**Background**

Small stone yards cut straight mouldings on window sills, steps and cornices with hand-fed saws, and each profile depends on the sawyer. A maker of such saws wants a CNC stone edge profiling machine. It cuts a moulding in many passes along the stone with water-cooled blades, each pass at the next point of the profile. The yards have general fitters, one crane or forklift, and no machine specialists. About 60 machines a year are planned.

**Goals**

- Profile granite and marble up to 3000 x 1200 x 400 mm and 3900 kg, over the full width.
- Cut two equal mouldings in one pass on wide slabs.
- Take the yards' diamond blades: 300 to 600 mm diameter, 50 mm bore.
- Cut at least 80 mm deep with a 400 mm blade.
- Feed along the stone at 7 m/min or more, also with the heaviest one.
- Repeat a profile within 0.5 mm along the stone.

**Constraints**

- Floor space 8.5 x 2.9 m, including all travel and the operator's controls; height 2.8 m.
- Mass without stone at most 5.5 t.
- Stone arrives by forklift or sling from the operator's long side. No post or frame may stand there.
- Supply 380 V three-phase, 16.2 kW installed; water at 3 bar, at most 4 m³/h.
- Water and abrasive slurry reach everything near the blades. The main electrical enclosure must reach IP54.
- After an emergency stop the blades stand within 4 s. Nothing may sink when power fails.
- Wearing parts must be replaceable in the yard with ordinary tools.

## Design

**What the stone asks for**

The stone sets the loads. With a table of about 920 kg, 4.8 t slides through slurry. A stone stood on its long edge along one side of the table puts 90 % of its weight on one way. Cutting forces are small: 53 N m at a blade of 200 mm radius is 270 N. The head therefore needs stiffness, and the table needs robust ways.

**Layout**

1. **The table moves and the column stands.** A column travelling past a fixed stone would save floor length, but it would carry the overhung head, its cables and its water over 3.5 m. The moving table sweeps 7.58 m over the ends of its rack, which fits the 8.5 m.

2. **One column behind the bed carries a cantilevered beam.** A portal is stiffer, but its second column would stand where the stone is loaded. The price is overhang: saddle and slide, about 590 kg, hang up to 1.39 m from the column's middle, or 8 kN m. At its right-hand stop the table stands clear of the beam for loading, with only its end under the raised head.

3. **The whole beam lifts 200 mm.** The lowest fixed part of the head is only 331 mm over the table with the beam down. A 400 mm stone would hit it. With the beam up, 131 mm remains over that stone. A slide with all the travel would need its guides to hang as low as before. On the lowest stops of beam and slide a 600 blade ends 5 mm over the table. If the beam went 100 mm lower, one wrong blade setting in the CNC would drive that blade, spinning, 95 mm into steel.

**Table, ways and drive**

4. **Plain ways: one V, one flat.** They are hardened, ground C45 in three lengths of 1760 mm a side. Six cast-iron shoes run on screwed bronze-filled PTFE liners, with oil and end wipers. Ball guides would run more easily, but grit past a seal ruins them; a worn liner comes off with a hex key. Steel covers overhang the ways, and the table's arms reach in under their inner lips.

5. **Rack and pinion.** A 40 mm ball screw about 3.7 m long would whirl near 480 rpm; 8.4 m/min at 10 mm lead needs 840. A module 4 rack with a 24-tooth pinion has no such limit.
   - Need: 0.08 x 4816 kg x 9.81 x 1.21 (for the V) = 4.6 kN, or 5.1 kN with the stone on edge over the V.
   - Given: 10.2 N m x 50 x 0.74 / 0.048 m = 7.9 kN, at 8.4 m/min.
   - A pillow block stands 83 mm behind the pinion's middle. At 1.5 times rated force the shaft sees about 92 MPa of bending at the pinion's keyseat. Without that bearing it would see about 590 MPa where it steps down to 35 mm at the reducer.
   - At that peak the pinion lifts with 4.3 kN. Over 1.137 m that is 4.9 kN m. The empty table, with the rack's weight on that side, resists with only about 5.4, so hooks run under hold-down rails with 0.5 mm of gap.

6. **The drive hides below the table's top.** The worm and motor lie under the output shaft. The hood then ends at 625 mm and the table at 640, so the idle blade and an overhanging slab pass over it.

**Head**

7. **Two blades on one spindle, driven by belt.** The blades stand 641 mm apart and cut two mouldings at once. A motor on the spindle's axis, 130 mm in radius, would leave 70 mm of depth on a 400 blade. The belt cover's lower radius is 90, which leaves 110. Feeds take 5.05 kW, so the saw gets 11 kW. Pulleys of 180 and 140 give 1877 rpm, or 39 m/s at a 400 blade. The inverter must slow a 600 blade, which would run at 59 m/s.

8. **Cross feed and vertical feed.** Each has two size 35 rails, a 40 x 10 ball screw and a 1.5 kW servo through 5:1: 0.86 x 4.8 x 5 x 2π / 0.010 = 13 kN. The slide weighs about 3.4 kN. Its ball screw can run back, so that servo has a brake.

9. **Beam lift.** A Tr40 x 7 screw hangs from a thrust bearing. Its motor gives 33 kN against about 10.7 kN of weight. The thread's lead angle is 3.5 degrees, below the friction angle of 5.7 degrees at 0.1, so it holds itself. But oil and the saw's shaking can bring friction below 0.06, where the screw would run back, so the motor has a spring-applied brake of 5 N m. Even without friction the weight would ask only 0.3 N m of it. An unloaded safety nut follows 2 mm below the main one, and the gap shows wear. At 4 mm/s this is a setting axis.

**Making, at 60 a year**

- Bed, table, base and column: laser-cut S235 plate, welded. Seats are milled afterwards, so seat plates start at 25 mm.
- Beam, carriage, saddle, slide and spindle housing: grey iron, sand-cast. Outside walls have 1 degree of draft, pockets 3 degrees, and machined pads stand proud.
- Spindle and pinion shaft: 42CrMo4, turned, with milled keyseats.
- Shoes, brackets and bearing blocks: milled from iron.
- Guards, covers and cabinet: bent sheet. The guard lids are cast aluminium.
- Bought: motors, reducers, rails, ball screws, bearings, belt, bellows, drag chains, drives, CNC, valves and oil pumps.

**Cables, water and oil**

One drag chain runs along the beam and one down to the slide. Their bends are 85 and 65 mm, so the saw motor has four 7 mm single cores instead of one thick cable. A divider parts them from the hose. Loops behind the column take up the lift. Three hand pumps feed every shoe, guide block and nut.

**Assembly and service**

1. Weld the bed, mill it, level it on its jacks, bolt on the side base and screw down the ways.
2. Slide the table in from one end; fit drive, switches, hood, stops and covers.
3. Dowel the column to its pads; fit lift, pendant arm and carriage.
4. Hang the beam on one dowel, align and bolt it, then ream the second dowel's hole through both pieces.
5. Fit saddle and slide with their drives. Align the spindle housing in the same way.
6. Fit motor, belt, guards, blades, cabinet and pendant.

With the outer nozzle bent aside, a blade comes off outward after four lid screws and one nut. Shims under the drive plate set the rack's backlash.

**Check against the brief**

- Stone size and full width: met. Together the blades reach from 645 mm in front of the table's middle to 1195 behind it.
- Load of 3900 kg at 7 m/min: 8.4 m/min by calculation; starting friction to be tested.
- Two mouldings per pass: met, at a fixed 641 mm.
- Blades of 300 to 600: met. A 600 blade clears the guard's inside by about 7 mm at the tightest place.
- Depth of 80 mm: met, 110 to the belt cover. The jointed nozzles as set allow 86 and must be raised for more.
- Repeat within 0.5 mm: to be tested. The beam sags roughly 0.1 mm under the head at full reach.
- Space: met, 7.58 x 2.56 m and 2.52 m high, with pendant.
- Mass: met, about 4.5 t.
- Power: met, 16.05 kW of motors and 0.12 kW of control supply.
- Water: about 3.3 m³/h at 3 bar; to be tested.
- Blades still in 4 s: planned for 3 s. With 600 blades at full speed about 13 kJ goes into a 15 kJ resistor. To be tested.
- Nothing sinks: met for the beam, with a brake of 5 N m against 0.3. The slide asks 3.4 kN x 0.010 / (2π x 5) = 1.1 N m of its servo's brake, whose torque isn't specified yet and must be before release.
- Enclosure to IP54: gasket and filters are chosen for it; to be tested.
- Water and slurry: covers, bellows, wipers and shaft seals are drawn against them; how well they keep grit out has to be tested.
- Loading side free: met; the pendant arm swings away.
- Service with ordinary tools: partly met. Blades, and the belt behind one of them, need a 65 mm spanner and a pin spanner; both must be packed with every machine, and aren't in the model yet. For a liner, the way covers come off, the hold-down rails are unscrewed and drawn out endwise, the hood comes off, and the crane or forklift lifts the table with its hooks. It must then be set down on trestles that bear its 920 kg before anyone reaches under it. How the lift nut and the spindle bearings are changed in the yard must still be worked out.

**Weak spots**

- The blades' axis runs out 205 mm past the stone before reversal. A 600 blade cutting deeper than about 80 mm stays in the end of a 3 m stone, so the CNC's cycle must lift it clear before each cross step; that cycle is still to be written.
- A 300 blade stops 155 mm over the table and a 400 blade 105, so thin slabs need tall bearers: a slab that is cut down to its underside must lie at least that high. The bearers have yet to be designed.
- The empty table may coast about 60 mm after its reversing switch, and the buffer is 65 mm away. That is too close for an estimate: the table inverter must brake it sooner, by a ramp yet to be calculated, or the dogs must stand further in.
- Beam and carriage, and slide and housing, stay marked pairs.
- The beam's thick rail pads sit on thinner walls, so the foundry must feed them with risers.

design.py (build123d, millimetres) builds the pieces and their assembly, and ends with product, the parts list, where each made piece names the folder of its shop programs. Its other words: bodies: what moves as one, the first standing still; joins: how the copies of a body hold; joints: a tree, each at 0 in the pose drawn; stops: copies that meet at the end of a range; couples: gears, screws, belts and cables; cables: drawn only; order: each copy with the way it comes from, and how far; show: about six seconds of the product at work; slings: cloth or cord fast to two bodies; carries: the load of its use; yearly: how many are made in a year; spec: the ratings, loads, sizes and flows of such a product; drives: what moves each axis; tools: tool points with their payload; tolerances: datums, sizes and fits that matter, by piece. Part 1 of 8:

FILE: design.py
"""CNC stone edge profiling machine: a sliding table, a column with a lifting beam, and a twin-blade saw head.

x runs along the bed, y across it toward the column. The blades turn over the middle of the bed.
"""

import math
from functools import cache
from itertools import product as combinations

from build123d import *


UP, DOWN, RIGHT, LEFT, BACK, FRONT = (0, 0, 1), (0, 0, -1), (1, 0, 0), (-1, 0, 0), (0, 1, 0), (0, -1, 0)
CUT = Mode.SUBTRACT


def both(offset, centre=0):
    return centre - offset, centre + offset


def row(count, pitch, centre=0):
    return [centre + pitch * (k - (count - 1) / 2) for k in range(count)]


def grid(*axes):
    """Every point from these coordinates; each is one number or several."""
    return list(combinations(*(a if isinstance(a, (list, tuple)) else [a] for a in axes)))


def circle(count, diameter, z, first=0):
    turns = [math.radians(first + 360 * k / count) for k in range(count)]
    return [(diameter / 2 * math.cos(t), diameter / 2 * math.sin(t), z) for t in turns]


def level(points, z):
    return [(*p[:2], z) for p in points]


# Standard sizes: ISO 273 clearance holes, counterbores (diameter, depth), ISO 10642 heads, DIN 6885 keys (width, height, depth in the shaft)
CLEAR = {3: 3.4, 4: 4.5, 5: 5.5, 6: 6.6, 8: 9, 10: 11, 12: 13.5, 16: 17.5}
COUNTERBORE = {8: (15, 9), 10: (18, 11), 12: (20, 13)}
SUNK_HEAD = 2.24
KEYS = {22: (6, 6, 3.5), 25: (8, 7, 4), 35: (10, 8, 5), 38: (10, 8, 5), 45: (14, 9, 5.5), 50: (14, 9, 5.5), 55: (16, 10, 6)}
KEY_PLAY = 0.3
EDGE, LEAD_IN = 0.5, 1  # chamfer of turned pieces, and at the mouth of a bored seat
DRAFT, POCKET_DRAFT, CAST_RADIUS, CAST_FILLET, STOCK, PAD = 1, 3, 12, 5, 3, 3  # iron castings; a machined pad stands PAD proud
GATE_FLAT = (80, 26, 2, 8)  # where a casting's gate is milled off: length, height, depth, cutter
TOOLING = CLEAR[6]  # holes by which a casting is screwed to the machine's plate
SLIP = 0.04  # off a shaft that a hub slides on
SHOULDER, SHOULDER_WIDTH, SEAT_PLAY = 5, 12, 0.1  # ways, rails and blocks lie between milled shoulders
FACED_PLATE = 25  # plate that is milled once it is welded in

# Bed
BED_END, BED_SIDE, BED_BOTTOM, BED_TOP = 2680, 555, 6, 300
WALL, WEB, PLATE, HEAVY = 12, 10, 15, 20
GIRDER_X, GIRDER_Z = both(BED_END - WALL), (BED_BOTTOM, BED_TOP - HEAVY)
STRIP_Y, INNER_WALL_Y = (400, 577), (410, 420)
RIB_X, RIB_TOP, RIB_WINDOW = row(9, 520), 255, (520, 120)
FOOT_X, FOOT_WIDTH, FOOT_REACH, FOOT_TOP = row(6, 1040), 160, 105, BED_BOTTOM + HEAVY
GUSSET_X, GUSSET_REACH, GUSSET_HEIGHT, GUSSET_TIP = both(62), 92, 90, 15
JACK_Y, JACK_LENGTH = BED_SIDE + 58, 70
LEVELLING_PAD, JACK_SEAT = (70, 5), (21, 1.5)  # each jack screw stands in the seat of a pad
ANCHOR = (35, 28)  # from the jack screw to the hole for an M16 floor anchor
GIRDER_JOINTS = both(1150)  # a girder's top is butt-welded from three lengths that the router takes
GIRDER_WEB_CORNER = 20  # clipped, so that the girder drains

# Ways: one V and one flat, in lengths that the router takes, butted against the outer shoulder of one long seat and stoned flush
WAY_Y, WAY_LENGTH, WAY_WIDTH, WAY_HEIGHT = 505, 1760, 90, 32
WAY_X, WAY_END = row(3, WAY_LENGTH), 1.5 * WAY_LENGTH
TROUGH_WIDTH, TROUGH_DEPTH, VEE_DEPTH, VEE_RELIEF = 44, 12, 20, (8, 3)
WAY_HOLES = grid(row(5, 400), both(34), WAY_HEIGHT)
WAY_DRAIN = (14, 18)  # diameter and height of the hole by which spent oil and slurry leave a way
WAY_STOP = (36, 68)  # thickness, height
WAY_STOP_X, WAY_STOP_TOP = WAY_END + WAY_STOP[0] / 2, BED_TOP + WAY_STOP[1]
WAY_STOP_HOLES = grid(0, both(30), WAY_STOP[1])
BUFFER_D, BUFFER_LENGTH, BUFFER_STUD, BUFFER_SPOT = 30, 20, 10, (-WAY_STOP[0] / 2, 13, 50)
HOLD_DOWN_Y, HOLD_DOWN_END, HOLD_DOWN_THICK = (370, 450), 2520, 16
HOLD_DOWN_HOLES = grid(row(11, 480), 430, BED_TOP + HOLD_DOWN_THICK)
COVER_END, COVER_SHEET, COVER_INNER_Y, COVER_TOP, COVER_SKIRT, COVER_LIP = 2800, 3, 440, 490, 278, 372
COVER_HOLES = grid([*both(1300), *both(2595)], STRIP_Y[1] + COVER_SHEET, BED_TOP - HEAVY / 2)
COVER_TOP_HOLES = grid(both(WAY_STOP_X), WAY_Y, COVER_TOP)
POST_D, POST_STUD, POST_HOLE = 30, 16, 22

# Table
TABLE_X, TABLE_END, TABLE_SIDE, TABLE_TOP, TABLE_RIM = 130, 1500, 600, 640, 500
TABLE_UNDER, TABLE_RIB_BOTTOM = TABLE_TOP - PLATE, 520
TABLE_LAP = (TABLE_UNDER + TABLE_RIB_BOTTOM) / 2
SHOE_PITCH, SHOE_LENGTH, SHOE_WIDTH, SHOE_TOP, SHOE_NOSE = 700, 280, 40, 345, 5
SHOE_X, SHOE_HOLES, SHOE_SCREW_SEAT = row(3, SHOE_PITCH), grid(row(3, 110), 0), -12
LEG_Y, LEG_BELLY, LEG_SLOPE, TABLE_WEB_X, SLOT_PLAY = 400, 860, 170, row(5, SHOE_PITCH / 2), 0.2
ARM_LENGTH, ARM_Y, ARM_TOP = 300, (330, 535), SHOE_TOP + 22
# The shoes are lined with bronze-filled PTFE, oiled and wiped. At a friction of 0.08 the table starts 3900 kg with 4.6 kN;
# the worm drive gives 7.2 kN from rest and 7.9 kN running
LINER, VEE_LINER_WIDTH, LINER_Y, LINER_SLOT = 4, 15, 11.5, 4
LINER_SCREW, LINER_SCREW_X, LINER_WEAR, LINER_TAPPED = 4, row(4, 80), 0.8, 9  # the heads of its brass screws are sunk by what it may wear
OIL_WAY, SHOE_OIL_PORT = 4, (55, -SHOE_WIDTH / 2, -5)
WIPER_THICK, WIPER_PRESS, WIPER_TOP, WIPER_SCREW_Z = 6, 0.3, -4, -10
HOOK_LENGTH, HOOK_Y, HOOK_BOTTOM, HOOK_GAP = 80, (330, 366, 392), 282, 0.5
HOOK_HOLES = grid(both(22), 348, HOOK_BOTTOM)
X_REACH = WAY_END - BUFFER_LENGTH - SHOE_X[-1] - ARM_LENGTH / 2
X_RANGE = (-X_REACH - TABLE_X, X_REACH - TABLE_X)

# Rack and pinion
MODULE, PRESSURE_ANGLE, BACKLASH, PINION_TEETH, RACK_TEETH = 4, 20, 0.3, 24, 320
TOOTH_PITCH, PINION_RADIUS = math.pi * MODULE, MODULE * PINION_TEETH / 2
RACK_LENGTH, RACK_SIZE, RACK_Y = RACK_TEETH * TOOTH_PITCH, 40, 632
RACK_HOLES, RACK_HOLE_ZONE = grid(row(11, 380), 0, 0), 0.7  # rack and carrier are drilled from the same jig bar
CARRIER_END, CARRIER_Y, CARRIER_Z = 2020, (TABLE_SIDE, 660), (565, 605)
CARRIER_HOLES = grid(row(6, 560), CARRIER_Y[1], sum(CARRIER_Z) / 2)
APRON_THICK, APRON_BOTTOM = 6, CARRIER_Z[0] - RACK_SIZE
APRON_BACK = CARRIER_Y[1] + APRON_THICK
APRON_HOLES = grid(row(6, 740), APRON_BACK, sum(CARRIER_Z) / 2)
APRON_DATUM, APRON_SLOT = APRON_HOLES[2], 10  # one round hole places the apron; the others are slots along it
PINION_X, PINION_Z = 0, CARRIER_Z[0] - RACK_SIZE + MODULE - PINION_RADIUS
PINION_WIDTH, PINION_BORE, PINION_HUB = 40, 45, (68, 42)
TABLE_GEAR_Y, TABLE_RATIO, PINION_BEARING_Y = 900, 50, 715
PINION_SEAT, PINION_BEARING_Z = TABLE_GEAR_Y - RACK_Y - PINION_WIDTH / 2, TABLE_GEAR_Y - PINION_BEARING_Y  # from the middle of the reducer
PINION_KEY, PINION_KEY_Z = 70, PINION_SEAT + (PINION_WIDTH - PINION_HUB[1]) / 2
PINION_BEARING = (50, 57.2, 206, 60, 22)  # UCP 210, close behind the pinion: bore, centre height, and length, width and height of its foot
PINION_BEARING_BOLTS, PINION_BEARING_RING, PINION_BEARING_SCREW = both(159 / 2), (62, -32.6, 19), -27
PINION_GUARD_HALF, PINION_GUARD_Y, PINION_GUARD_GAP = 60, (606, 680), 4
END_WASHER, SHAFT_END_HOLE = (50, 8), 28

# Worm gearmotors: centre distance, half length, worm side, width, output bore, motor flange, motor diameter and length
TABLE_GEAR = (90, 103, 135, 130, 35, 130, 165, 280)  # NMRV 090, standing with its worm and motor below
LIFT_GEAR = (63, 72, 102, 102, 25, 95, 145, 250)  # NMRV 063, with a brake in its motor
WORM_RADIUS, SLEEVE_PROUD = 15, 5
TABLE_GEAR_FEET, TABLE_GEAR_FOOT, LIFT_GEAR_THREAD = grid(both(70), TABLE_GEAR[2], both(50)), 11, 14
SLEEVE_END = TABLE_GEAR[3] / 2 + SLEEVE_PROUD
PINION_SHAFT = [
    (TABLE_GEAR[4] - SLIP, 1 - SLEEVE_END, SLEEVE_END),
    (PINION_BEARING[0], SLEEVE_END, PINION_SEAT - PINION_HUB[1]),
    (PINION_BORE - SLIP, PINION_SEAT - PINION_HUB[1], PINION_SEAT + PINION_WIDTH - 1),
]

# Side base, which carries the column and the table drive
SHIM = (35, 2)  # under the drive plate; its thickness sets the backlash
BASE_TOP = PINION_Z - TABLE_GEAR[2] - HEAVY - SHIM[1]
BASE_X, BASE_Y, BASE_RIB_X, BASE_BACK_Y = (-1220, 230), (600, 1420), (-1190, -790, -210, 200), 1400
BASE_FLANGE_Z, BASE_SOLE_Y = (130, 260), (1340, 1490)
BASE_HOLES = grid((-1100, -880, -700, -300, -100, 110), BED_SIDE + PLATE, (160, 230))
BASE_JACKS, BASE_ANCHOR = grid((-1120, -720, 110), 1455), 60
MOTOR_WELL = ((PINION_X - 265, TABLE_GEAR_Y + 30), (310, 190))  # centre and size; the motor's belly lies in it, and it drains the hood
DRIVE_PLATE = [(140, -215), (140, -140), (105, -105), (105, 115)]  # one side, from the middle of the reducer
DRIVE_PLATE_HOLES = [*grid(both(122), -PINION_BEARING_Z, HEAVY), *grid(both(80), 90, HEAVY)]
PEDESTAL = (210, PINION_BEARING[3], TABLE_GEAR[2] - PINION_BEARING[1])

# The hood stays below the table's top, so that the idle blade and an overhanging slab pass over it
HOOD_X, HOOD_Y, HOOD_TOP, HOOD_FOOT, HOOD_LEG_Y, THIN = (-440, 150), (615, 1270), TABLE_TOP - 15, 40, 690, 2
HOOD_HOLES = grid((HOOD_X[0] - 25, HOOD_X[1] + 25), (730, 1230), BASE_TOP + THIN)
CABLE_HOLE, BUSH_BORE = 30, 16
HOOD_CABLE_HOLE, HOOD_GRIP = (HOOD_X[0], 1100, 490), (HOOD_X[1], 1110, 585)

# Inductive limit switches. The table has a pair for its reversing dogs, which are moved along a row of holes to suit the stone,
# and above them a pair for the fixed cams that end its travel
SWITCH, SWITCH_HOLES, SWITCH_SCREW_SEAT, OVERRUN = (30, 18, 10), grid(-7, both(4.5), 10), 6.8, 5  # a feed trips OVERRUN short of its stop
SWITCH_EYE = 6  # from the middle of a switch to that of its sensing face, away from its screws
# The sensing faces of a pair stand so far apart that, with the table on a buffer, dog and cam cover only their own
X_SWITCH_X, X_SWITCH_PITCH, X_SWITCH_Y, X_SWITCH_Z = -150, 100, 690, (545, 585)
X_BRACKET_X, X_BRACKET_HEAD, BRACKET_SHEET, BRACKET_WIDTH, BRACKET_FOOT = -180, (136, 20), 6, 72, 65  # head: width, and reach over and under the switches
X_BRACKET_HOLES, X_BRACKET_SLOT = grid(both(20, X_BRACKET_X), X_SWITCH_Y + 45, BASE_TOP + BRACKET_SHEET), 16
DOG, DOG_PITCH, X_OVERRUN = (90, 25, 10), 60, 40
DOG_HOLES, DOG_ROW = grid(both(DOG_PITCH / 2), 0, DOG[2]), row(62, DOG_PITCH, X_SWITCH_X)  # at most, the blades run out 205 beyond the table
DOG_SPOTS = grid((DOG_ROW[0] + DOG_PITCH / 2, DOG_ROW[-1] - DOG_PITCH / 2), APRON_BACK, X_SWITCH_Z[0])
END_CAM_SPOTS = grid(both(X_REACH - X_OVERRUN + (X_SWITCH_PITCH + DOG[0]) / 2, X_SWITCH_X), APRON_BACK, X_SWITCH_Z[1])

# Size 35 linear guides (HGR35 rail, HGH35CA block)
RAIL_SECTION = [(17, 0), (17, 8), (13, 12), (13, 18), (17, 22), (17, 26), (14, 29)]
RAIL_PITCH, RAIL_SCREW_SEAT, RAIL_PAD_WIDTH = 80, 17, 60
BLOCK_LENGTH, BLOCK_WIDTH, BLOCK_HEIGHT, BLOCK_HOLES = 112, 70, 55, grid(both(25), both(25))
BLOCK_SCREW_SUNK, BLOCK_OIL_Z, RAIL_RUNOUT, RAIL_SEAT_WIDTH = 10, 44, 10, 2 * RAIL_SECTION[0][0] + SEAT_PLAY
BRACKET_LENGTH, BRACKET_SCREW_Z = 60, both(18)  # of a nut's bracket, which the switches sense
RAIL_STOP, RAIL_STOP_X, RAIL_STOP_HOLES = (26, 60, 45), both(60), both(15)  # steel blocks, one on each side of the screw, that the bracket meets


class Guide:
    """Two rails with two blocks each, and two stops at each end of the travel. The blocks stand about centre."""

    def __init__(self, gauge, span, travel, centre):
        self.lines, self.travel = both(gauge / 2), travel
        self.blocks = both((span - BLOCK_LENGTH) / 2, centre)
        self.length, self.middle = span + travel[1] - travel[0] + 2 * RAIL_RUNOUT, centre + sum(travel) / 2
        self.holes = row((self.length - 40) // RAIL_PITCH + 1, RAIL_PITCH)
        self.tapped = [self.middle + h for h in self.holes]

    def stops(self, nut):
        """Where the stops stand, for a nut at this place."""
        reach = (BRACKET_LENGTH + RAIL_STOP[1]) / 2
        return nut + self.travel[0] - reach, nut + self.travel[1] + reach

    def stop_holes(self, nut):
        return [stop + hole for stop in self.stops(nut) for hole in RAIL_STOP_HOLES]

    def switches(self, nut, flange=0):
        """Where the sensing faces of the limit switches lie, for a nut at this place with a flange on its low side."""
        reach = BRACKET_LENGTH / 2 - OVERRUN
        return nut + self.travel[0] - reach - flange, nut + self.travel[1] + reach


# The head's chain of faces along x, and its place on the beam
HEAD_Y, BEAM_Z, SPINDLE_Z = 35, 1505, 1030
COLUMN_FRONT, COLUMN_PAD, CARRIAGE_DEPTH, BEAM_DEPTH, SADDLE_FRONT, SADDLE_DEPTH, SLIDE_DEPTH = -830, 40, 65, 160, 75, 155, 45
CARRIAGE_X = COLUMN_FRONT + COLUMN_PAD + BLOCK_HEIGHT
BEAM_X = CARRIAGE_X + CARRIAGE_DEPTH
SADDLE_X = BEAM_X + BEAM_DEPTH + BLOCK_HEIGHT
SLIDE_X = SADDLE_X + SADDLE_DEPTH + BLOCK_HEIGHT
W_GUIDE = Guide(400, 600, (-35, 165), 1550)  # along the height over the floor; on the lowest stops of W and Z a blade of 600 is 5 over the table
Y_GUIDE = Guide(270, 480, (-360, 840), HEAD_Y)  # along y
Z_GUIDE = Guide(212, 290, (-50, 400), 1265)

# Column; its x is measured from its front and its y from its middle
COLUMN_Y, COLUMN_HALF, COLUMN_DEPTH, COLUMN_TOP, COLUMN_FACE = 1065, 265, 300, 2150, 25
BASE_PAD, BASE_PAD_BAR, BASE_PAD_Y, FOOT_REBATE = (480, 80, 32), 35, 305, (260, 2)  # the milled foot is dowelled to two milled pads
COLUMN_SEAT = BASE_TOP + BASE_PAD[2]
COLUMN_Z = (COLUMN_SEAT - FOOT_REBATE[1] + FACED_PLATE, COLUMN_TOP - HEAVY)
COLUMN_FOOT_X, COLUMN_BOLT_X = -110, row(4, 130)
COLUMN_FOOT = (both(BASE_PAD[0] / 2, COLUMN_FOOT_X), both(340))
COLUMN_FOOT_HOLES = grid([COLUMN_FOOT_X + x for x in COLUMN_BOLT_X], both(BASE_PAD_Y), COLUMN_Z[0])
COLUMN_DOWELS, COLUMN_FOOT_TOOLING = grid(COLUMN_FOOT_X, both(BASE_PAD_Y), COLUMN_Z[0]), grid((-325, 40, 105), both(220), COLUMN_Z[0])
DIAPHRAGM_Z, DIAPHRAGM_WINDOW = (1000, 1650), (190, 440)
COLUMN_PAD_Z = both(W_GUIDE.length / 2 + 10, W_GUIDE.middle)
CAP = ((-COLUMN_DEPTH, 135), both(300))
CAP_TOP, CAP_HOLES = COLUMN_TOP + HEAVY, grid((-255, -55), both(222), COLUMN_TOP + HEAVY)
CAP_CABLE_HOLE, PIVOT = (-190, 110), (-135, -198)
COLUMN_CABLE_HOLE = (0, 90, 1765)
INLET_SPOT, INLET_HOLES = (-270, COLUMN_HALF, 1250), grid(0, both(32), 6)
HAND_HOLE_SPOT, HAND_HOLE, HAND_COVER = (-COLUMN_DEPTH, -150, 2040), (120, 160), (160, 200)  # by which the pendant arm's nut is reached
HAND_COVER_HOLES = grid(both(68), both(88), COVER_SHEET)

# Beam lift: a self-locking Tr40 x 7 screw that hangs from a thrust bearing
LIFT_X, LIFT_LEAD, LIFT_RATIO, LIFT_NUT_Z, LIFT_SCREW_BOTTOM = 55, 7, 40, 1700, 1565
LIFT_CUP, LIFT_CUP_FLOOR, THRUST_BEARING, LIFT_CUP_CIRCLE = (120, 48), 15, (35, 62, 18), 95
LIFT_SEAL, LIFT_PASSAGE = (THRUST_BEARING[0], 47, 7), 44
LIFT_CUP_BORES = [(LIFT_SEAL[1], 0, LIFT_SEAL[2]), (40, LIFT_SEAL[2], LIFT_CUP_FLOOR), (THRUST_BEARING[1], LIFT_CUP_FLOOR, LIFT_CUP[1])]
LIFT_CUP_HOLES = circle(4, LIFT_CUP_CIRCLE, LIFT_CUP[1], 45)
LIFT_GEAR_Z, LIFT_KEY = CAP_TOP + LIFT_CUP[1] + LIFT_GEAR[3] / 2, 50
LIFT_NUT, LIFT_BRACKET = (55, 78, 15, 66, 6), (120, 40, 40, 45)
SAFETY_NUT, WEAR_GAP, SAFETY_PINS = (54, 40), 2, (4, 6, both(23.5))  # it runs unloaded under the lift nut and catches the beam; the gap shows the wear
W_SWITCH_Y = RAIL_STOP_X[1] - RAIL_STOP[0] / 2 - 1.5 * SWITCH[1]  # a switch's width stays free of steel between it and the stop
W_SWITCHES, LIFT_THREAD = grid(0, W_SWITCH_Y, W_GUIDE.switches(LIFT_NUT_Z)), 9

# Feed drives of the saddle and the slide; their z runs along the screw from the outer face of the fixed bearing block
SCREW_D, SCREW_LEAD, FEED_RATIO, CENTRE_HEIGHT = 40, 10, 5, 60
BALL_NUT = (63, 93, 14, 78, 8)  # DIN 69051: body, flange, flange thickness, bolt circle, screw
BALL_BRACKET = (130, 45, 75, 32)  # width, below and above the axis, half spacing of its screws
FEED_BEARING, FEED_SHOULDER = (30, 62, 16), 52
PILLOW_X, PILLOW_Y, FIXED_LENGTH, SUPPORT_LENGTH, SUPPORT_DEPTH = both(70), (-CENTRE_HEIGHT, 56), 50, 30, 21
FIXED_HOLES, SUPPORT_HOLES = grid(both(59), PILLOW_Y[1], (-13, -37)), grid(both(59), PILLOW_Y[1], -SUPPORT_LENGTH / 2)
PILLOW_DOWEL, PILLOW_DOWEL_X, PILLOW_DOWEL_ZONE = (6, 24), both(25), 0.015  # the two holes of a pair are reamed in one setting
SERVO_SIZE, SERVO_PILOT, SERVO_SHAFT, SERVO_FLANGE, SERVO_LENGTH = 110, 95, 19, 12, 210  # IEC 110 frame
SERVO_KEY = 6
SERVO_HOLES = grid(both(46), both(46), 0)  # on a circle of 130
FEED_SPIGOT, FEED_CAP_GAP, FEED_CAP = 4, 0.5, 8  # the cap's spigot bears on the outer rings, and its flange stays clear of the block
FIXED_SEAT, FEED_CAP_HOLES = 2 * FEED_BEARING[2] + FEED_SPIGOT, circle(4, 78, FEED_CAP_GAP + FEED_CAP)
BELL_SIZE, BELL_LENGTH, WINDOW, WINDOW_RADIUS, REDUCER_LENGTH = 112, 85, (44, 50), 10, 60
COUPLING_Z, COUPLING_D, COUPLING_BORE, COUPLING_HUBS = (18, 72), 56, 22, (31, 61)
COUPLING_KEY = 20
Y_BLOCK_END, Y_SUPPORT, Z_BLOCK_END, Z_SUPPORT, Z_NUT = 1215, -610, 1830, 1080, 1250

# Beam, carriage, saddle and slide; their x is the machine's y, their y is up and their z looks at the blades
BEAM_SPAN, BEAM_HALF, BEAM_FACE, BEAM_WALL = (-670, Y_BLOCK_END), 190, 150, 14
TROUGH_HALF, TROUGH_PAD = 84, SADDLE_X - BEAM_X - BALL_BRACKET[2] - CENTRE_HEIGHT
BEAM_CORE_TOP, BEAM_WINDOW, BEAM_WINDOW_X = 128, (200, 170), row(5, 370, 270)
EAR_X, EAR_HALF, EAR_THICK = (770, Y_BLOCK_END - 5), 240, 30
EAR_HOLES = grid((-270, -130, 0, 120), both(215))  # from the middle of the column
EAR_DOWELS, DOWEL = [(-200, 215), (60, -215)], (20, 50)
Y_SWITCHES = grid(Y_GUIDE.switches(HEAD_Y, BALL_NUT[2]), 0, TROUGH_PAD)
CARRIAGE_HALF, CARRIAGE_SPAN, CARRIAGE_FLOOR = 290, (-305, 395), 44
CARRIAGE_POCKETS = [*((x, both(132)) for x in ((-270, -100), (-80, 80), (100, 270))), ((-135, 135), (255, 375))]
SADDLE_HALF, SADDLE_SPAN, SADDLE_FLOOR, SADDLE_RIB = 250, (-465, 335), 55, 46
SADDLE_POCKETS = [
    *grid([(-232, -125), (125, 232)], [(-447, -320), (-304, -190), (-80, 80), (190, 235)]), *grid([(-108, 108)], [(-395, -250), (-234, -82), (82, 255)])
]
Z_SWITCHES = grid(0, Z_GUIDE.switches(Z_NUT - BEAM_Z, BALL_NUT[2]), SADDLE_FRONT)
SLIDE_HALF, SLIDE_SPAN, SLIDE_SEAT_TOP, SLIDE_FLOOR = 146, (70, 775), 380, 26
SLIDE_POCKETS = grid([(-130, -8), (8, 130)], [(400, 535), (551, 686)])

# Oil: hand pumps on the saddle, the carriage and the table feed metering distributors, with a line to each block, nut and shoe
OILER_SPOT, OILER_HOLES, OILER_X, OIL_PORT = (-55, 680, SLIDE_DEPTH - PAD), grid(both(40), 0, 14), row(6, 12), (4, 5)
SADDLE_OILER, CARRIAGE_OILER, CARRIAGE_PUMP = (0, 180, SADDLE_FLOOR), (185, 40, CARRIAGE_FLOOR), (185, 10, CARRIAGE_DEPTH - PAD)
TABLE_OILER, TABLE_PUMP = (0, 545, 0), (120, 570, 0)  # on the table's left end

# Bellows; their z runs along the folds from the moving end, and their front is y = 0
FOLD, FABRIC, FRAME_SHEET, FRAME_TAB = 25, 3, 2, 25  # a fold opens to 42 and closes to 2.5
Y_BELLOWS_FRONT, Y_BELLOWS_HALF, Y_BELLOWS_DEPTH, Y_FOLDS, Y_FRAME_INSET = -435, 227, 85, 31, 5
W_BELLOWS_FRONT, W_BELLOWS_HALF, W_BELLOWS_DEPTH, W_FOLDS = -722, 295, 112, (10, 24)
Z_BELLOWS_FRONT, Z_BELLOWS_HALF, Z_BELLOWS_DEPTH, Z_FOLDS, Z_BELLOWS = -208, 175, 165, 12, 90  # under the slide
Y_BELLOWS = (HEAD_Y - SADDLE_HALF - BEAM_SPAN[0] - Y_FRAME_INSET - 2 * FRAME_SHEET, BEAM_SPAN[1] - HEAD_Y - SADDLE_HALF - Y_FRAME_INSET - 2 * FRAME_SHEET)
W_BELLOWS = (COLUMN_TOP - BEAM_Z - CARRIAGE_SPAN[1] - 2 * FRAME_SHEET, BEAM_Z + CARRIAGE_SPAN[0] - 2 * FRAME_SHEET - COLUMN_Z[0])
Y_FRAME_REACH, W_FRAME_REACH = SADDLE_X + SADDLE_FRONT - Y_BELLOWS_FRONT, BEAM_X - PAD - W_BELLOWS_FRONT
FRAME_SCREW_X, FRAME_SCREW_INSET, COLUMN_FRAME_LIP = both(150), 13, 20
Z_FRAME_REACH, Z_FRAME_SCREW_X, Z_FRAME_SEAT = SLIDE_X + SLIDE_DEPTH - Z_BELLOWS_FRONT, both(125), SADDLE_X + SADDLE_FRONT - Z_BELLOWS_FRONT
Z_FRAME_TAB_X, Z_FRAME_TAB, CLAMP_SCREW_X = both(195), 50, row(4, 110)
COLUMN_FRAME_HOLES = grid(W_BELLOWS_FRONT - COLUMN_FRONT + COLUMN_FRAME_LIP / 2, FRAME_SCREW_X)
BEAM_FRAME_X = (BEAM_SPAN[0] + Y_FRAME_INSET + FRAME_SHEET + FRAME_SCREW_INSET, BEAM_SPAN[1] - Y_FRAME_INSET - FRAME_SHEET - FRAME_SCREW_INSET)

# Drag chains, their tray and their mast
LINK, CHAIN_HEIGHT, CHAIN_WIDTH, CHAIN_SIDE, CHAIN_PLY, CHAIN_BAR, CHAIN_PIN = 42, 46, 76, 5, 1.5, 4, 12
CHAIN_DIVIDER = -10.75  # parts the motor's cores from the water hose
CHAIN_END_LENGTH, CHAIN_END_HALF, CHAIN_HOLE, CHAIN_END_HOLES = 62, 53, 6, grid(46, CHAIN_BAR - CHAIN_HEIGHT / 2, both(46))
Y_CHAIN, Z_CHAIN = (85, 11, 5), (65, 8, 4)  # radius, links in the fixed run and in the moving run
TRAY_X, TRAY_Y, TRAY_Z, TRAY_WIDTH, TRAY_HEIGHT, TRAY_NOTCH = -605, (-600, 1440), 1812, 120, 38, (1355, 1441)
Y_CHAIN_BEND = (TRAY_X, -315, TRAY_Z + COVER_SHEET + CHAIN_HEIGHT / 2 + Y_CHAIN[0])
TRAY_STAY, TRAY_STAY_WIDTH, TRAY_STAY_REACH = 6, 50, 115
TALL_STAY_Y, TALL_STAY_Z, SHORT_STAY_Y, SHORT_STAY_Z = (-300, 450), 1635, 1030, 1766
TRAY_STAY_HOLES = both(13)
MAST_SHEET, MAST_Y, MAST_BOTTOM, MAST_WING, MAST_SHELF = 5, (-258, -146), 1765, (-330, 1855), (-283, -70)
MAST_TOP = Y_CHAIN_BEND[2] + Y_CHAIN[0] - CHAIN_HEIGHT / 2
MAST_HOLES = grid(MAST_SHEET, (-228, -178), (1782, 1822))
PUMP_SPOT, PUMP_HOLES = (MAST_SHEET, -295, 1812), grid(both(22), 30, 5)
Z_CHAIN_BEND = (SADDLE_X + SADDLE_FRONT + MAST_SHEET + CHAIN_HEIGHT / 2 + Z_CHAIN[0], HEAD_Y - 202, 1564)
CHAIN_PLATE, CHAIN_PLATE_HOLES = ((-258, -60), (725, 771)), grid((-125, -80), 748, -MAST_SHEET)

# Spindle; distances along it are measured from the middle between the blades
BLADE_D, BLADE_THICK, BLADE_BORE, BLADE_SEGMENTS = 400, 3, 50, 28
FLANGE_D, FLANGE_SEAT, INNER_FLANGE, OUTER_FLANGE, FLANGE_RECESS = 160, 294, 25, 18, (120, 2)
BLADE_THREAD, BLADE_NUT, SPINDLE_END, RELIEF = (42, 2), (72, 22, 65), 366, 3  # nut: diameter, height, flats
SPINDLE_BEARING, BEARING_THREAD = (60, 110, 22), (60, 2)  # 6212
CAP_FACES, BARREL_RADIUS, BARREL_CORE, CAP_SPIGOT = (-240, 105), 88, 96, 24
# The near cap's spigot clamps the located pair, and its flange stays clear of the barrel on a bead of sealant; the far pair floats both ways
CAP_GAP, FLOAT = 0.5, 1
BARREL = (CAP_FACES[0] + CAP_GAP, CAP_FACES[1])
BEARING_SEATS = (CAP_FACES[0] + CAP_SPIGOT, CAP_FACES[1] - CAP_SPIGOT - FLOAT)
SHAFT_SHOULDERS = (BEARING_SEATS[0] + 2 * SPINDLE_BEARING[2], BEARING_SEATS[1] - 2 * SPINDLE_BEARING[2])
BARREL_BORES = (SHAFT_SHOULDERS[0] - BARREL[0], BARREL[1] - SHAFT_SHOULDERS[1] + FLOAT)
SPINDLE_D, SPINDLE_JOURNAL, SPINDLE_MIDDLE_D, LOCK_THREAD = 55, SPINDLE_BEARING[0] + 0.01, 70, 16
SEAL, SPINDLE_CAP, SPINDLE_CAP_HOLES = (55, 80, 8), (160, 16), circle(6, 135, 16, 30)
FLINGER, FLINGER_GAP = (100, 10), 2
BLADE_SEAT_END = FLANGE_SEAT + INNER_FLANGE + BLADE_THICK + OUTER_FLANGE - RELIEF


def spindle_end(seat, shoulder):
    """Steps (diameter, from, to) of one end of the spindle, outward from the shoulder of its bearings."""
    return [
        (SPINDLE_JOURNAL, shoulder, seat),
        (BEARING_THREAD[0] - RELIEF, seat, seat + RELIEF),
        (BEARING_THREAD[0], seat + RELIEF, seat + LOCK_THREAD),
        (SPINDLE_D - SLIP, seat + LOCK_THREAD, FLANGE_SEAT),
        (BLADE_BORE - SLIP, FLANGE_SEAT, BLADE_SEAT_END),
        (BLADE_THREAD[0] - RELIEF, BLADE_SEAT_END, BLADE_SEAT_END + RELIEF),
        (BLADE_THREAD[0], BLADE_SEAT_END + RELIEF, SPINDLE_END),
    ]


SPINDLE = [
    *((d, -b, -a) for d, a, b in spindle_end(-BEARING_SEATS[0], -SHAFT_SHOULDERS[0])[::-1]), (SPINDLE_MIDDLE_D, *SHAFT_SHOULDERS),
    *spindle_end(BEARING_SEATS[1], SHAFT_SHOULDERS[1])
]
SPINDLE_CAP_STEPS = [(SPINDLE_BEARING[1] - SLIP, -CAP_SPIGOT, 0), (SPINDLE_CAP[0], 0, SPINDLE_CAP[1])]
SPINDLE_CAP_BORES = [(BARREL_CORE, -CAP_SPIGOT, 0), (SPINDLE_D + 2, 0, SPINDLE_CAP[1] - SEAL[2]), (SEAL[1], SPINDLE_CAP[1] - SEAL[2], SPINDLE_CAP[1])]
FLANGE_KEY, SPANNER_HOLE, SPANNER_Z = 20, (10, 15), 14  # a pin spanner in the rim of a keyed flange holds the spindle

# Spindle housing, motor and belt drive; heights are over the spindle
HOUSING_BACK, HOUSING_FRONT, HOUSING_TOP, NECK_HALF, NECK_WEB = SLIDE_X + SLIDE_DEPTH, 60, 290, 66, 16
HOUSING_FLANGE_HALF, HOUSING_FLANGE, HOUSING_STOCK = BARREL[1], 26, 5
HOUSING_HOLES = grid(HOUSING_BACK + HOUSING_FLANGE, both(86), (90, 205, 270))
HOUSING_DOWEL, HOUSING_DOWELS = (10, 40), grid(HOUSING_BACK + HOUSING_FLANGE, both(86), 146)
NECK_POCKET, NECK_POCKET_RADIUS = [(-140, 78), (-50, 2), (18, 28), (18, 240), (-140, 240)], 20  # the centres of its corners
NECK_TOOLING = grid((-110, -10), NECK_WEB / 2, (120, 175, 230))
DECK_X, DECK_Y, DECK_HOLES = (-165, 150), (-205, 133), grid((-75, 20), both(44), HOUSING_TOP + HEAVY)
MOTOR_Z, MOTOR_SHOULDER, MOTOR_HEIGHT, MOTOR_FOOT = 497, 130, 132, 16  # IEC 132M: feet 216 x 178, shaft 38 x 80
MOTOR_SHAFT, MOTOR_FEET = (38, 80), grid(both(108), (-89, -267))
MOTOR_RADIUS, MOTOR_LENGTH, COWL_LENGTH, MOTOR_FINS = 130, 365, 130, 36
MOTOR_PLATE_TOP, MOTOR_PLATE_X, MOTOR_PLATE_Y = MOTOR_Z - MOTOR_HEIGHT, both(150), (DECK_Y[0], 115)
STUDS, STUD_LENGTH, BELT_TRAVEL = grid(both(125), (-184, 92)), 110, (-25, 22)  # the motor goes down to take the belt, and up to tension it
MOTOR_PULLEY, SPINDLE_PULLEY = (180, 80, MOTOR_SHAFT[0]), (140, 90, SPINDLE_D)  # pitch diameter, hub, bore
GROOVES, GROOVE_PITCH, GROOVE_WIDTH, GROOVE_ANGLE, GROOVE_DEPTH, GROOVE_LIP = 4, 15, 11, 38, 11, 2.75  # ISO 4183 SPA, over 118
PULLEY_RIM, PULLEY_HUB, PULLEY_Y, PULLEY_KEY = 65, 16, 150, (63, 20)  # key: length, place
GROOVE_Z = row(GROOVES, GROOVE_PITCH, PULLEY_RIM / 2)
BELT_COVER_Y, BELT_COVER_TOP, BELT_COVER_RADII, SEAM = (DECK_Y[1] + THIN, 243), 530, (90, 112), 0.4
BELT_COVER_LEAN = math.degrees(math.asin((BELT_COVER_RADII[1] - BELT_COVER_RADII[0]) / BELT_COVER_TOP))
SHAFT_HOLE, BELT_WINDOW_Y = 70, MOTOR_Z / 2  # the belt's tension is tried through a plugged window at the back

# Blade guards, for blades to 600; their y is up and their z points outward
GUARD_Y, GUARD_DEPTH, GUARD_BACK, GUARD_LID, GUARD_BOTTOM = 270, 104, 5, 6, -50
GUARD_CORNERS = [(315, GUARD_BOTTOM), (315, 95), (165, 335)]
GUARD_POSTS = grid(both(55), HOUSING_TOP + HEAVY / 2)
GUARD_HUB, GUARD_RIB_ROOT, GUARD_RIB_TIP = (84, 18), (62, 17), (18, 4)  # width, height
LUG, LUG_THICK = 30, 8
GUARD_EAR = [(GUARD_CORNERS[0][0] + LUG, GUARD_BOTTOM), (GUARD_CORNERS[0][0] + LUG, GUARD_BOTTOM + LUG), (GUARD_CORNERS[0][0], GUARD_BOTTOM + 45)]
GUARD_LUGS = [*grid(both(GUARD_CORNERS[0][0] + LUG / 2), GUARD_BOTTOM + LUG / 2), *grid(both(105), GUARD_CORNERS[2][1] - COVER_SHEET - LUG / 2)]
SPACER = GUARD_Y - BELT_COVER_Y[1] - THIN
GUARD_MIDDLE = (GUARD_DEPTH + GUARD_BACK) / 2
WATER_BLOCK, WATER_BLOCK_Z, WATER_BORE = (30, 130, 50), 45, 28
NOZZLE_THREAD, PIPE_THREAD, PIPE_CORE, PIPE_DEPTH, PIPE_STUD = (13.157, 1.337), (20.955, 1.814), 19, 16, 12  # G1/4 and G1/2
WATER_BLOCK_HOLES, PORT_DEPTH = grid(WATER_BLOCK[0], both(25), 11), 16
NOZZLE_PATH = [(0, 0, 0), (0, 16, 0), (-55, 18, -25), (-100, 18, -75), (-140, 14, -135), (-165, -30, -180)]
VALVE_STEM, VALVE_TOP, VALVE_BORE, HOSE_D, HOSE_BORE = 26, 52, 14, 20, 16  # at 3 bar the four nozzles give about 55 l/min

# Pendant; its z is up from its top, and it looks along its y
ARM_ANGLE, ARM_REACH, ARM_HEIGHT, PENDANT_TOP = -100, 1580, 2480, 1620
ARM_RANGE, PENDANT_RANGE = (-90, 10), (-50, 50)
TUBE, ELBOW_TUBE, ELBOW_MIDDLE, ELBOW_SLEEVE, TUBE_INSET, MITRE = (60, 4), (70, 4.8), 62, 72, 75, 22.5
ELBOW_OFFSET = ELBOW_MIDDLE * math.cos(math.radians(2 * MITRE))
SWIVEL_D, SWIVEL_JOURNAL, SWIVEL_LENGTH, SWIVEL_FLANGE, SWIVEL_COLLAR, SWIVEL_WASHER = 40, 42, 60, (96, 12), (65, 30), 3
SWIVEL_HOLES, SWIVEL_PIN, SWIVEL_PIN_RADIUS, SWIVEL_SLOT = circle(4, 82, 0, 45), (6, 24), 27, (6.4, 6)
ARM_LUG, ARM_LUG_Z, ARM_STOP_RADIUS = (85, 40, 12), CAP_TOP + 16, 80  # length, width, thickness; it swings between two stops on the cap
ARM_STOP = (30, 30)
SPIGOT = [
    (SWIVEL_D, -SWIVEL_LENGTH - 16, 1 - SWIVEL_LENGTH - RELIEF),
    (SWIVEL_D - RELIEF, 1 - SWIVEL_LENGTH - RELIEF, 1 - SWIVEL_LENGTH),
    (SWIVEL_JOURNAL - 2 * SLIP, 1 - SWIVEL_LENGTH, 0),
    (SWIVEL_COLLAR[0], 0, SWIVEL_COLLAR[1]),
    (TUBE[0] - 2 * TUBE[1] - 0.5, SWIVEL_COLLAR[1], SWIVEL_COLLAR[1] + 30),
]
SPIGOT_BORE, SOCKET = 25, [(56, -SWIVEL_LENGTH, -SWIVEL_FLANGE[1]), (SWIVEL_FLANGE[0], -SWIVEL_FLANGE[1], 0)]
PENDANT, PENDANT_RADIUS, PENDANT_HEAD = (420, 112, 465), 30, 8
PENDANT_FACE = PENDANT[1] / 2 + THIN
PENDANT_LUGS = grid(both(PENDANT[0] / 2 - THIN - LUG / 2), -PENDANT[1] / 2, (-70, -400))
HANDLE_D, HANDLE_SPAN, HANDLE_REACH, HANDLE_RADIUS, HANDLE_Z = 16, 210, 56, 24, -245
CNC_Z, CNC_BEZEL, CNC_BODY, CNC_THICK = -186, (334, 228), (300, 196, 45), 6
CNC_HOLES = grid(both(159), both(106), CNC_THICK)
METER_SPOT, METER_BEZEL, METER_BODY, METER_HOLES = (105, -365), (112, 50), (86, 42, 60), grid(both(50), 0, 5)
BUTTON_HOLE, BUTTON_THREAD = 22.5, (22, 1.5)
SELECTOR_SPOT, BUTTON_SPOTS, STOP_SPOT = (8, -365), [(-58, -352), (-58, -390)], (-130, -365)

# Cabinet on the back of the column; its x is the machine's -y, its y is up and its z looks at the door
CABINET, CABINET_Z, DOOR_LIP, DOOR_GAP = (530, 800, 230), 1220, 16, 4  # IP54: the door shuts on a gasket, and the air passes through filters
DOOR_SEAT, GASKET = CABINET[2] + DOOR_GAP, (10, 6)
PANEL, PANEL_THICK = (both(230), (-300, 370)), 5
PANEL_Z = THIN + SPACER + PANEL_THICK
CABINET_HOLES, CABINET_PORT, PORT_D = grid(both(215), (-275, 345), PANEL_Z), (0, -350), 60
DOOR_FIXING_Y, DOOR_PILLAR = both(280), (6, 20)  # two hinges, and across from them two screws: it opens with a tool only
DOOR_LUGS = grid(THIN + LUG / 2 - CABINET[0] / 2, DOOR_FIXING_Y, DOOR_SEAT - DOOR_PILLAR[1])
HINGE_AXIS, HINGE_LENGTH, HINGE_LEAF, HINGE_KNUCKLE, HINGE_PIN = (CABINET[0] / 2 + 14, CABINET[2] - 6), 40, 5, 12, 5
HINGE_WALL_HOLE, HINGE_DOOR_HOLE = (CABINET[0] / 2, 0, CABINET[2] - 36), (CABINET[0] / 2 - 19, 0, DOOR_SEAT + THIN)
ENTRY, ENTRY_Z, ENTRY_HOLES = (372, 44, 10), 120, grid(both(176), 0, 10)
ENTRY_CABLES = {
    "flow switch": 5, "table": 11, "supply": 21, "saw": 17, "Y power": 9, "Y encoder": 7, "Z power": 9, "Z encoder": 7, "Y switches": 3, "Z switches": 3,
    "X switches": 3, "X end switches": 3
}
ENTRY_X, LEAD_SHIFT = dict(zip(ENTRY_CABLES, row(len(ENTRY_CABLES), 28))), 4  # the two leads of a pair of switches run side by side
# Through both mats the fan moves about 150 m3/h, which carries the drives' 600 W off with a rise of 12 K
FAN_SPOT, FAN_SIZE, FAN_THICK, FAN_HOLES = (-120, -270), 200, 30, grid(both(77), both(77), 0)
FILTER_SPOTS, FILTER_SIZE, FILTER_THICK, FILTER_MAT, AIR_HOLE = (FAN_SPOT, (0, 280)), 204, 16, (190, 8), 180
LOUVRE, LOUVRE_PITCH, DOOR_STOP_SPOT = (150, 8), 12, (-200, 25)
DEVICES = {  # width, height, depth, and the places on the panel
    "Spindle inverter": ((160, 250, 170), [(-110, 190)]),
    "Servo drive": ((80, 180, 170), [(30, 200), (125, 200)]),
    "Braking resistor": ((40, 215, 30), [(205, 200)]),
    "Table inverter": ((90, 150, 130), [(-175, -55)]),
    "Lift inverter": ((70, 140, 120), [(-75, -60)]),
    "Power supply": ((50, 130, 110), [(10, -60)]),
    "Safety relay": ((25, 100, 110), [(70, -60)]),
    "Main breaker": ((75, 100, 70), [(-98, -228)]),
    "Main contactor": ((55, 85, 95), [(-170, -228)]),
    "Feed breaker": ((54, 85, 70), [(-30, -228)]),
    "Control breaker": ((36, 85, 70), [(18, -228)]),
    "Terminal strip": ((150, 45, 40), [(125, -235)]),
}
DEVICE_TAB, DEVICE_TAB_THICK = 16, 3
MAIN_KNOB, MAIN_SPOT = 48, (*DEVICES["Main breaker"][1][0], PANEL_Z + DEVICES["Main breaker"][0][2])
EARTH_BAR, EARTH_BAR_SPOT, EARTH_BAR_HOLES = (120, 14, 12), (150, -350, THIN), grid(both(52), 0, 12)
PANEL_EARTH, DOOR_EARTH = (215, -170, PANEL_Z), (-200, -130)
BOARD, BOARD_SPOT, BOARD_HOLES, BOARD_PILLAR = (110, 80, 1.6), (165, -60), grid(both(50), both(35)), (3, 10)


# ---- Features, added to the part that is being built


def facing(way, points):
    """Places at these points whose z looks along way."""
    turn = {UP: (0, 0, 0), DOWN: (180, 0, 0), RIGHT: (0, 90, 0), LEFT: (0, -90, 0), BACK: (-90, 0, 0), FRONT: (90, 0, 0)}[way]
    return [Location(tuple(p), turn) for p in points]


def within(frames, places):
    return [frame * (place if isinstance(place, Location) else Pos(place)) for frame in frames for place in places]


def spots(places):
    return [tuple(place.position) for place in places]


def block(x, y, z, mode=Mode.ADD):
    with Locations((min(x), min(y), min(z))):
        Box(abs(x[1] - x[0]), abs(y[1] - y[0]), abs(z[1] - z[0]), align=Align.MIN, mode=mode)


def rods(diameter, length, points=((0, 0, 0),), way=UP):
    with Locations(*facing(way, points)):
        Cylinder(diameter / 2, length, align=(Align.CENTER, Align.CENTER, Align.MIN))


def holes(diameter, depth, points, way=UP):
    """Holes in a face that looks along way."""
    with Locations(*facing(way, points)):
        Cylinder(diameter / 2, depth, align=(Align.CENTER, Align.CENTER, Align.MAX), mode=CUT)


def counterbores(screw, depth, points, way=UP, sunk=None):
    holes(CLEAR[screw], depth, points, way)
    holes(COUNTERBORE[screw][0], sunk or COUNTERBORE[screw][1], points, way)

def countersinks(screw, depth, points, way=UP):
    with Locations(*facing(way, points)):
        CounterSinkHole(CLEAR[screw] / 2, SUNK_HEAD * screw / 2, depth, 90)


def lead_in(diameter, point, way=UP):
    """The chamfer at the mouth of a bore, in a face that looks along way."""
    with Locations(*facing(way, [point])):
        Cone(diameter / 2, diameter / 2 + LEAD_IN, LEAD_IN, align=(Align.CENTER, Align.CENTER, Align.MAX), mode=CUT)


def slab(plane, outline, thickness, mode=Mode.ADD, taper=0):
    with BuildSketch(plane) as sketch:
        Polygon(*outline, align=None)
    extrude(sketch.sketch, thickness, dir=plane.z_dir, taper=taper, mode=mode)


def tablet(plane, centre, size, radius, thickness, mode=Mode.ADD):
    """A rectangle with round corners, or a slot."""
    with BuildSketch(plane) as sketch:
        with Locations(centre):
            if 2 * radius < min(size):
                RectangleRounded(*size, radius)
            else:
                SlotOverall(max(size), min(size), rotation=90 * (size[1] > size[0]))
    extrude(sketch.sketch, thickness, dir=plane.z_dir, mode=mode)


def drafted(x, y, z, radius=CAST_RADIUS, draft=DRAFT, mode=Mode.ADD, eased=0):
    """A cast body or pocket with round corners that narrows from z[0] to z[1], where its edges have the radius eased."""
    sections = []
    for height, inset in zip(z, (0, abs(z[1] - z[0]) * math.tan(math.radians(draft)))):
        with BuildSketch(Plane.XY.offset(height)) as section:
            with Locations((sum(x) / 2, sum(y) / 2)):
                RectangleRounded(x[1] - x[0] - 2 * inset, y[1] - y[0] - 2 * inset, radius - inset)
        sections.append(section.sketch)
    body = loft(sections, ruled=True, mode=Mode.PRIVATE).solid()
    add(body.fillet(eased, body.edges().group_by(Axis.Z)[-(z[1] > z[0])]) if eased else body, mode=mode)


def cast_pocket(x, y, z):
    drafted(x, y, z, draft=POCKET_DRAFT, mode=CUT, eased=CAST_FILLET)


def bent(plane, path, sheet, width, radius=None):
    """Sheet along a centre line with an inside radius at each corner, from the plane over its width."""
    with BuildSketch(plane) as section:
        with BuildLine():
            FilletPolyline(*path, radius=(radius or sheet) + sheet / 2)
        trace(line_width=sheet)
    extrude(section.sketch.clean(), width, dir=plane.z_dir)


def pan(width, height, depth):
    """A sheet on z = 0 with its four edges bent up and meeting at the corners."""
    bend = 2 * THIN
    for turn, across, along in ((0, width, height), (90, height, width)):
        side = Plane.XZ.rotated((0, 0, turn))
        half = (across - THIN) / 2
        bent(side.offset(bend - along / 2), [(-half, depth), (-half, THIN / 2), (half, THIN / 2), (half, depth)], THIN, along - 2 * bend)
        for x in both(half):
            slab(
                side.offset(THIN + SEAM - along / 2), [(x - THIN / 2, bend + 1), (x + THIN / 2, bend + 1), (x + THIN / 2, depth), (x - THIN / 2, depth)],
                along - 2 * (THIN + SEAM)
            )


def lathe_outline(steps, inside=False, edge=EDGE):
    """(radius, z) along steps of (diameter, from, to), with the outer edges chamfered."""
    way, points = -1 if inside else 1, []
    for k, (diameter, start, end) in enumerate(steps):
        radius = diameter / 2
        for z, other, turn in ((start, k - 1, 1), (end, k + 1, -1)):
            proud = not 0 <= other < len(steps) or way * (diameter - steps[other][0]) > 2.5 * EDGE
            points += ([(radius - way * edge, z), (radius, z + turn * edge)] if proud else [(radius, z)])[::turn]
    return points


def turned(steps, bores=()):
    inner = lathe_outline(bores, inside=True) if bores else [(0, steps[0][1]), (0, steps[-1][2])]
    with BuildSketch(Plane.XZ) as section:
        Polygon(*lathe_outline(steps), *inner[::-1], align=None)
    revolve(section.sketch, Axis.Z)


def ring(outside, bore, start, end):
    turned([(outside, start, end)], [(bore, start, end)])


def keyseat(shaft, length, z):
    """In a shaft along z, on its +x side."""
    width, height, depth = KEYS[shaft]
    tablet(Plane.YZ.offset(shaft / 2 - depth), (0, z), (width, length), width / 2, height, CUT)


def keyway_top(shaft):
    return shaft / 2 + KEYS[shaft][1] - KEYS[shaft][2] + KEY_PLAY


def keyway(shaft, z):
    block((0, keyway_top(shaft)), both(KEYS[shaft][0] / 2), z, CUT)


def mirrored(half):
    return [*half, *((-x, y) for x, y in half[::-1])]


def flat(plane, x, y, thickness):
    slab(plane, [(x[0], y[0]), (x[1], y[0]), (x[1], y[1]), (x[0], y[1])], thickness)


def sensing(eye, turn):
    """The place of a switch that is turned so far about its sensing face."""
    return eye * Rot(0, 0, turn) * Pos(-SWITCH_EYE, 0, 0)


def switch_holes(places):
    return spots(within(places, level(SWITCH_HOLES, 0)))


# ---- Bed


@cache
def make_bed_wall(for_base=False):
    with BuildPart() as wall:
        flat(Plane.XZ.offset(-BED_SIDE), GIRDER_X, GIRDER_Z, WALL)
        if for_base:
            holes(12, WALL, [(x, BED_SIDE, z) for x, _, z in BASE_HOLES], BACK)
    return wall.part


@cache
def make_inner_wall():
    with BuildPart() as wall:
        flat(Plane.XZ.offset(-INNER_WALL_Y[1]), GIRDER_X, GIRDER_Z, WEB)
    return wall.part


@cache
def make_girder_sole():
    with BuildPart() as sole:
        span = (INNER_WALL_Y[1], BED_SIDE - WALL)
        flat(Plane.XY.offset(BED_BOTTOM), GIRDER_X, span, WALL)
        holes(30, WALL, grid(FOOT_X, sum(span) / 2, BED_BOTTOM + WALL))  # drains
    return sole.part


@cache
def make_girder_web():
    """Carries a rib of the side base through the rear girder"""
    with BuildPart() as web:
        with BuildSketch(Plane.YZ.offset(-WEB / 2)) as outline:
            with Locations((INNER_WALL_Y[1], BED_BOTTOM + WALL)):
                Rectangle(BED_SIDE - WALL - INNER_WALL_Y[1], GIRDER_Z[1] - BED_BOTTOM - WALL, align=Align.MIN)
            chamfer(outline.vertices(), GIRDER_WEB_CORNER)
        extrude(amount=WEB)
    return web.part


GIRDER_SEATS = [(STRIP_Y[0], HOLD_DOWN_Y[1]), both((WAY_WIDTH + SEAT_PLAY) / 2, WAY_Y)]
GIRDER_LENGTHS = dict(zip(("left", "middle", "right"), zip((-BED_END, *GIRDER_JOINTS), (*GIRDER_JOINTS, BED_END))))


def girder_tooling(length):
    return grid(row(5, 330, sum(GIRDER_LENGTHS[length]) / 2), (BED_SIDE + STRIP_Y[1]) / 2, BED_TOP + SHOULDER)


def girder_top_blank(length):
    with BuildPart() as blank:
        flat(Plane.XY.offset(GIRDER_Z[1]), GIRDER_LENGTHS[length], STRIP_Y, FACED_PLATE)
    return blank.part


@cache
def make_girder_top(length):
    """The seats of its way and its hold-down rail are milled in the welded bed, in line with those of the other lengths."""
    with BuildPart() as top:
        add(girder_top_blank(length))
        for seat in GIRDER_SEATS:
            block(GIRDER_LENGTHS[length], seat, (BED_TOP, BED_TOP + SHOULDER), CUT)
        holes(TOOLING, FACED_PLATE, girder_tooling(length))
        holes(8, HEAVY, [(x + u, WAY_Y + v, BED_TOP) for x in WAY_X for u, v, _ in WAY_HOLES])
        holes(10, HEAVY, level(HOLD_DOWN_HOLES, BED_TOP))
        holes(10, HEAVY, [(x, WAY_Y + v, BED_TOP) for x in both(WAY_STOP_X) for _, v, _ in WAY_STOP_HOLES])
        holes(8, 18, [(x, STRIP_Y[1], z) for x, _, z in COVER_HOLES], BACK)
    return top.part


@cache
def make_bed_rib():
    with BuildPart() as rib:
        face = Plane.YZ.offset(-WEB / 2)
        flat(face, both(INNER_WALL_Y[0]), (BED_BOTTOM, RIB_TOP), WEB)
        tablet(face, (0, (BED_BOTTOM + RIB_TOP) / 2), RIB_WINDOW, 40, WEB, CUT)
    return rib.part


@cache
def make_bed_end():
    with BuildPart() as end:
        flat(Plane.YZ.offset(GIRDER_X[1]), both(BED_SIDE), GIRDER_Z, WALL)
    return end.part


@cache
def make_foot():
    with BuildPart() as foot:
        flat(Plane.XY.offset(BED_BOTTOM), both(FOOT_WIDTH / 2), (BED_SIDE, BED_SIDE + FOOT_REACH), HEAVY)
        holes(20, HEAVY, [(0, JACK_Y, FOOT_TOP)])
        holes(CLEAR[16], HEAVY, [(ANCHOR[0], JACK_Y + ANCHOR[1], FOOT_TOP)])
    return foot.part


@cache
def make_levelling_pad():
    with BuildPart() as pad:
        rods(*LEVELLING_PAD)
        holes(*JACK_SEAT, [(0, 0, LEVELLING_PAD[1])])
    return pad.part


@cache
def make_gusset():
    with BuildPart() as gusset:
        slab(Plane.YZ.offset(-WEB / 2), [(0, 0), (GUSSET_REACH, 0), (GUSSET_REACH, WEB), (GUSSET_TIP, GUSSET_HEIGHT), (0, GUSSET_HEIGHT)], WEB)
    return gusset.part
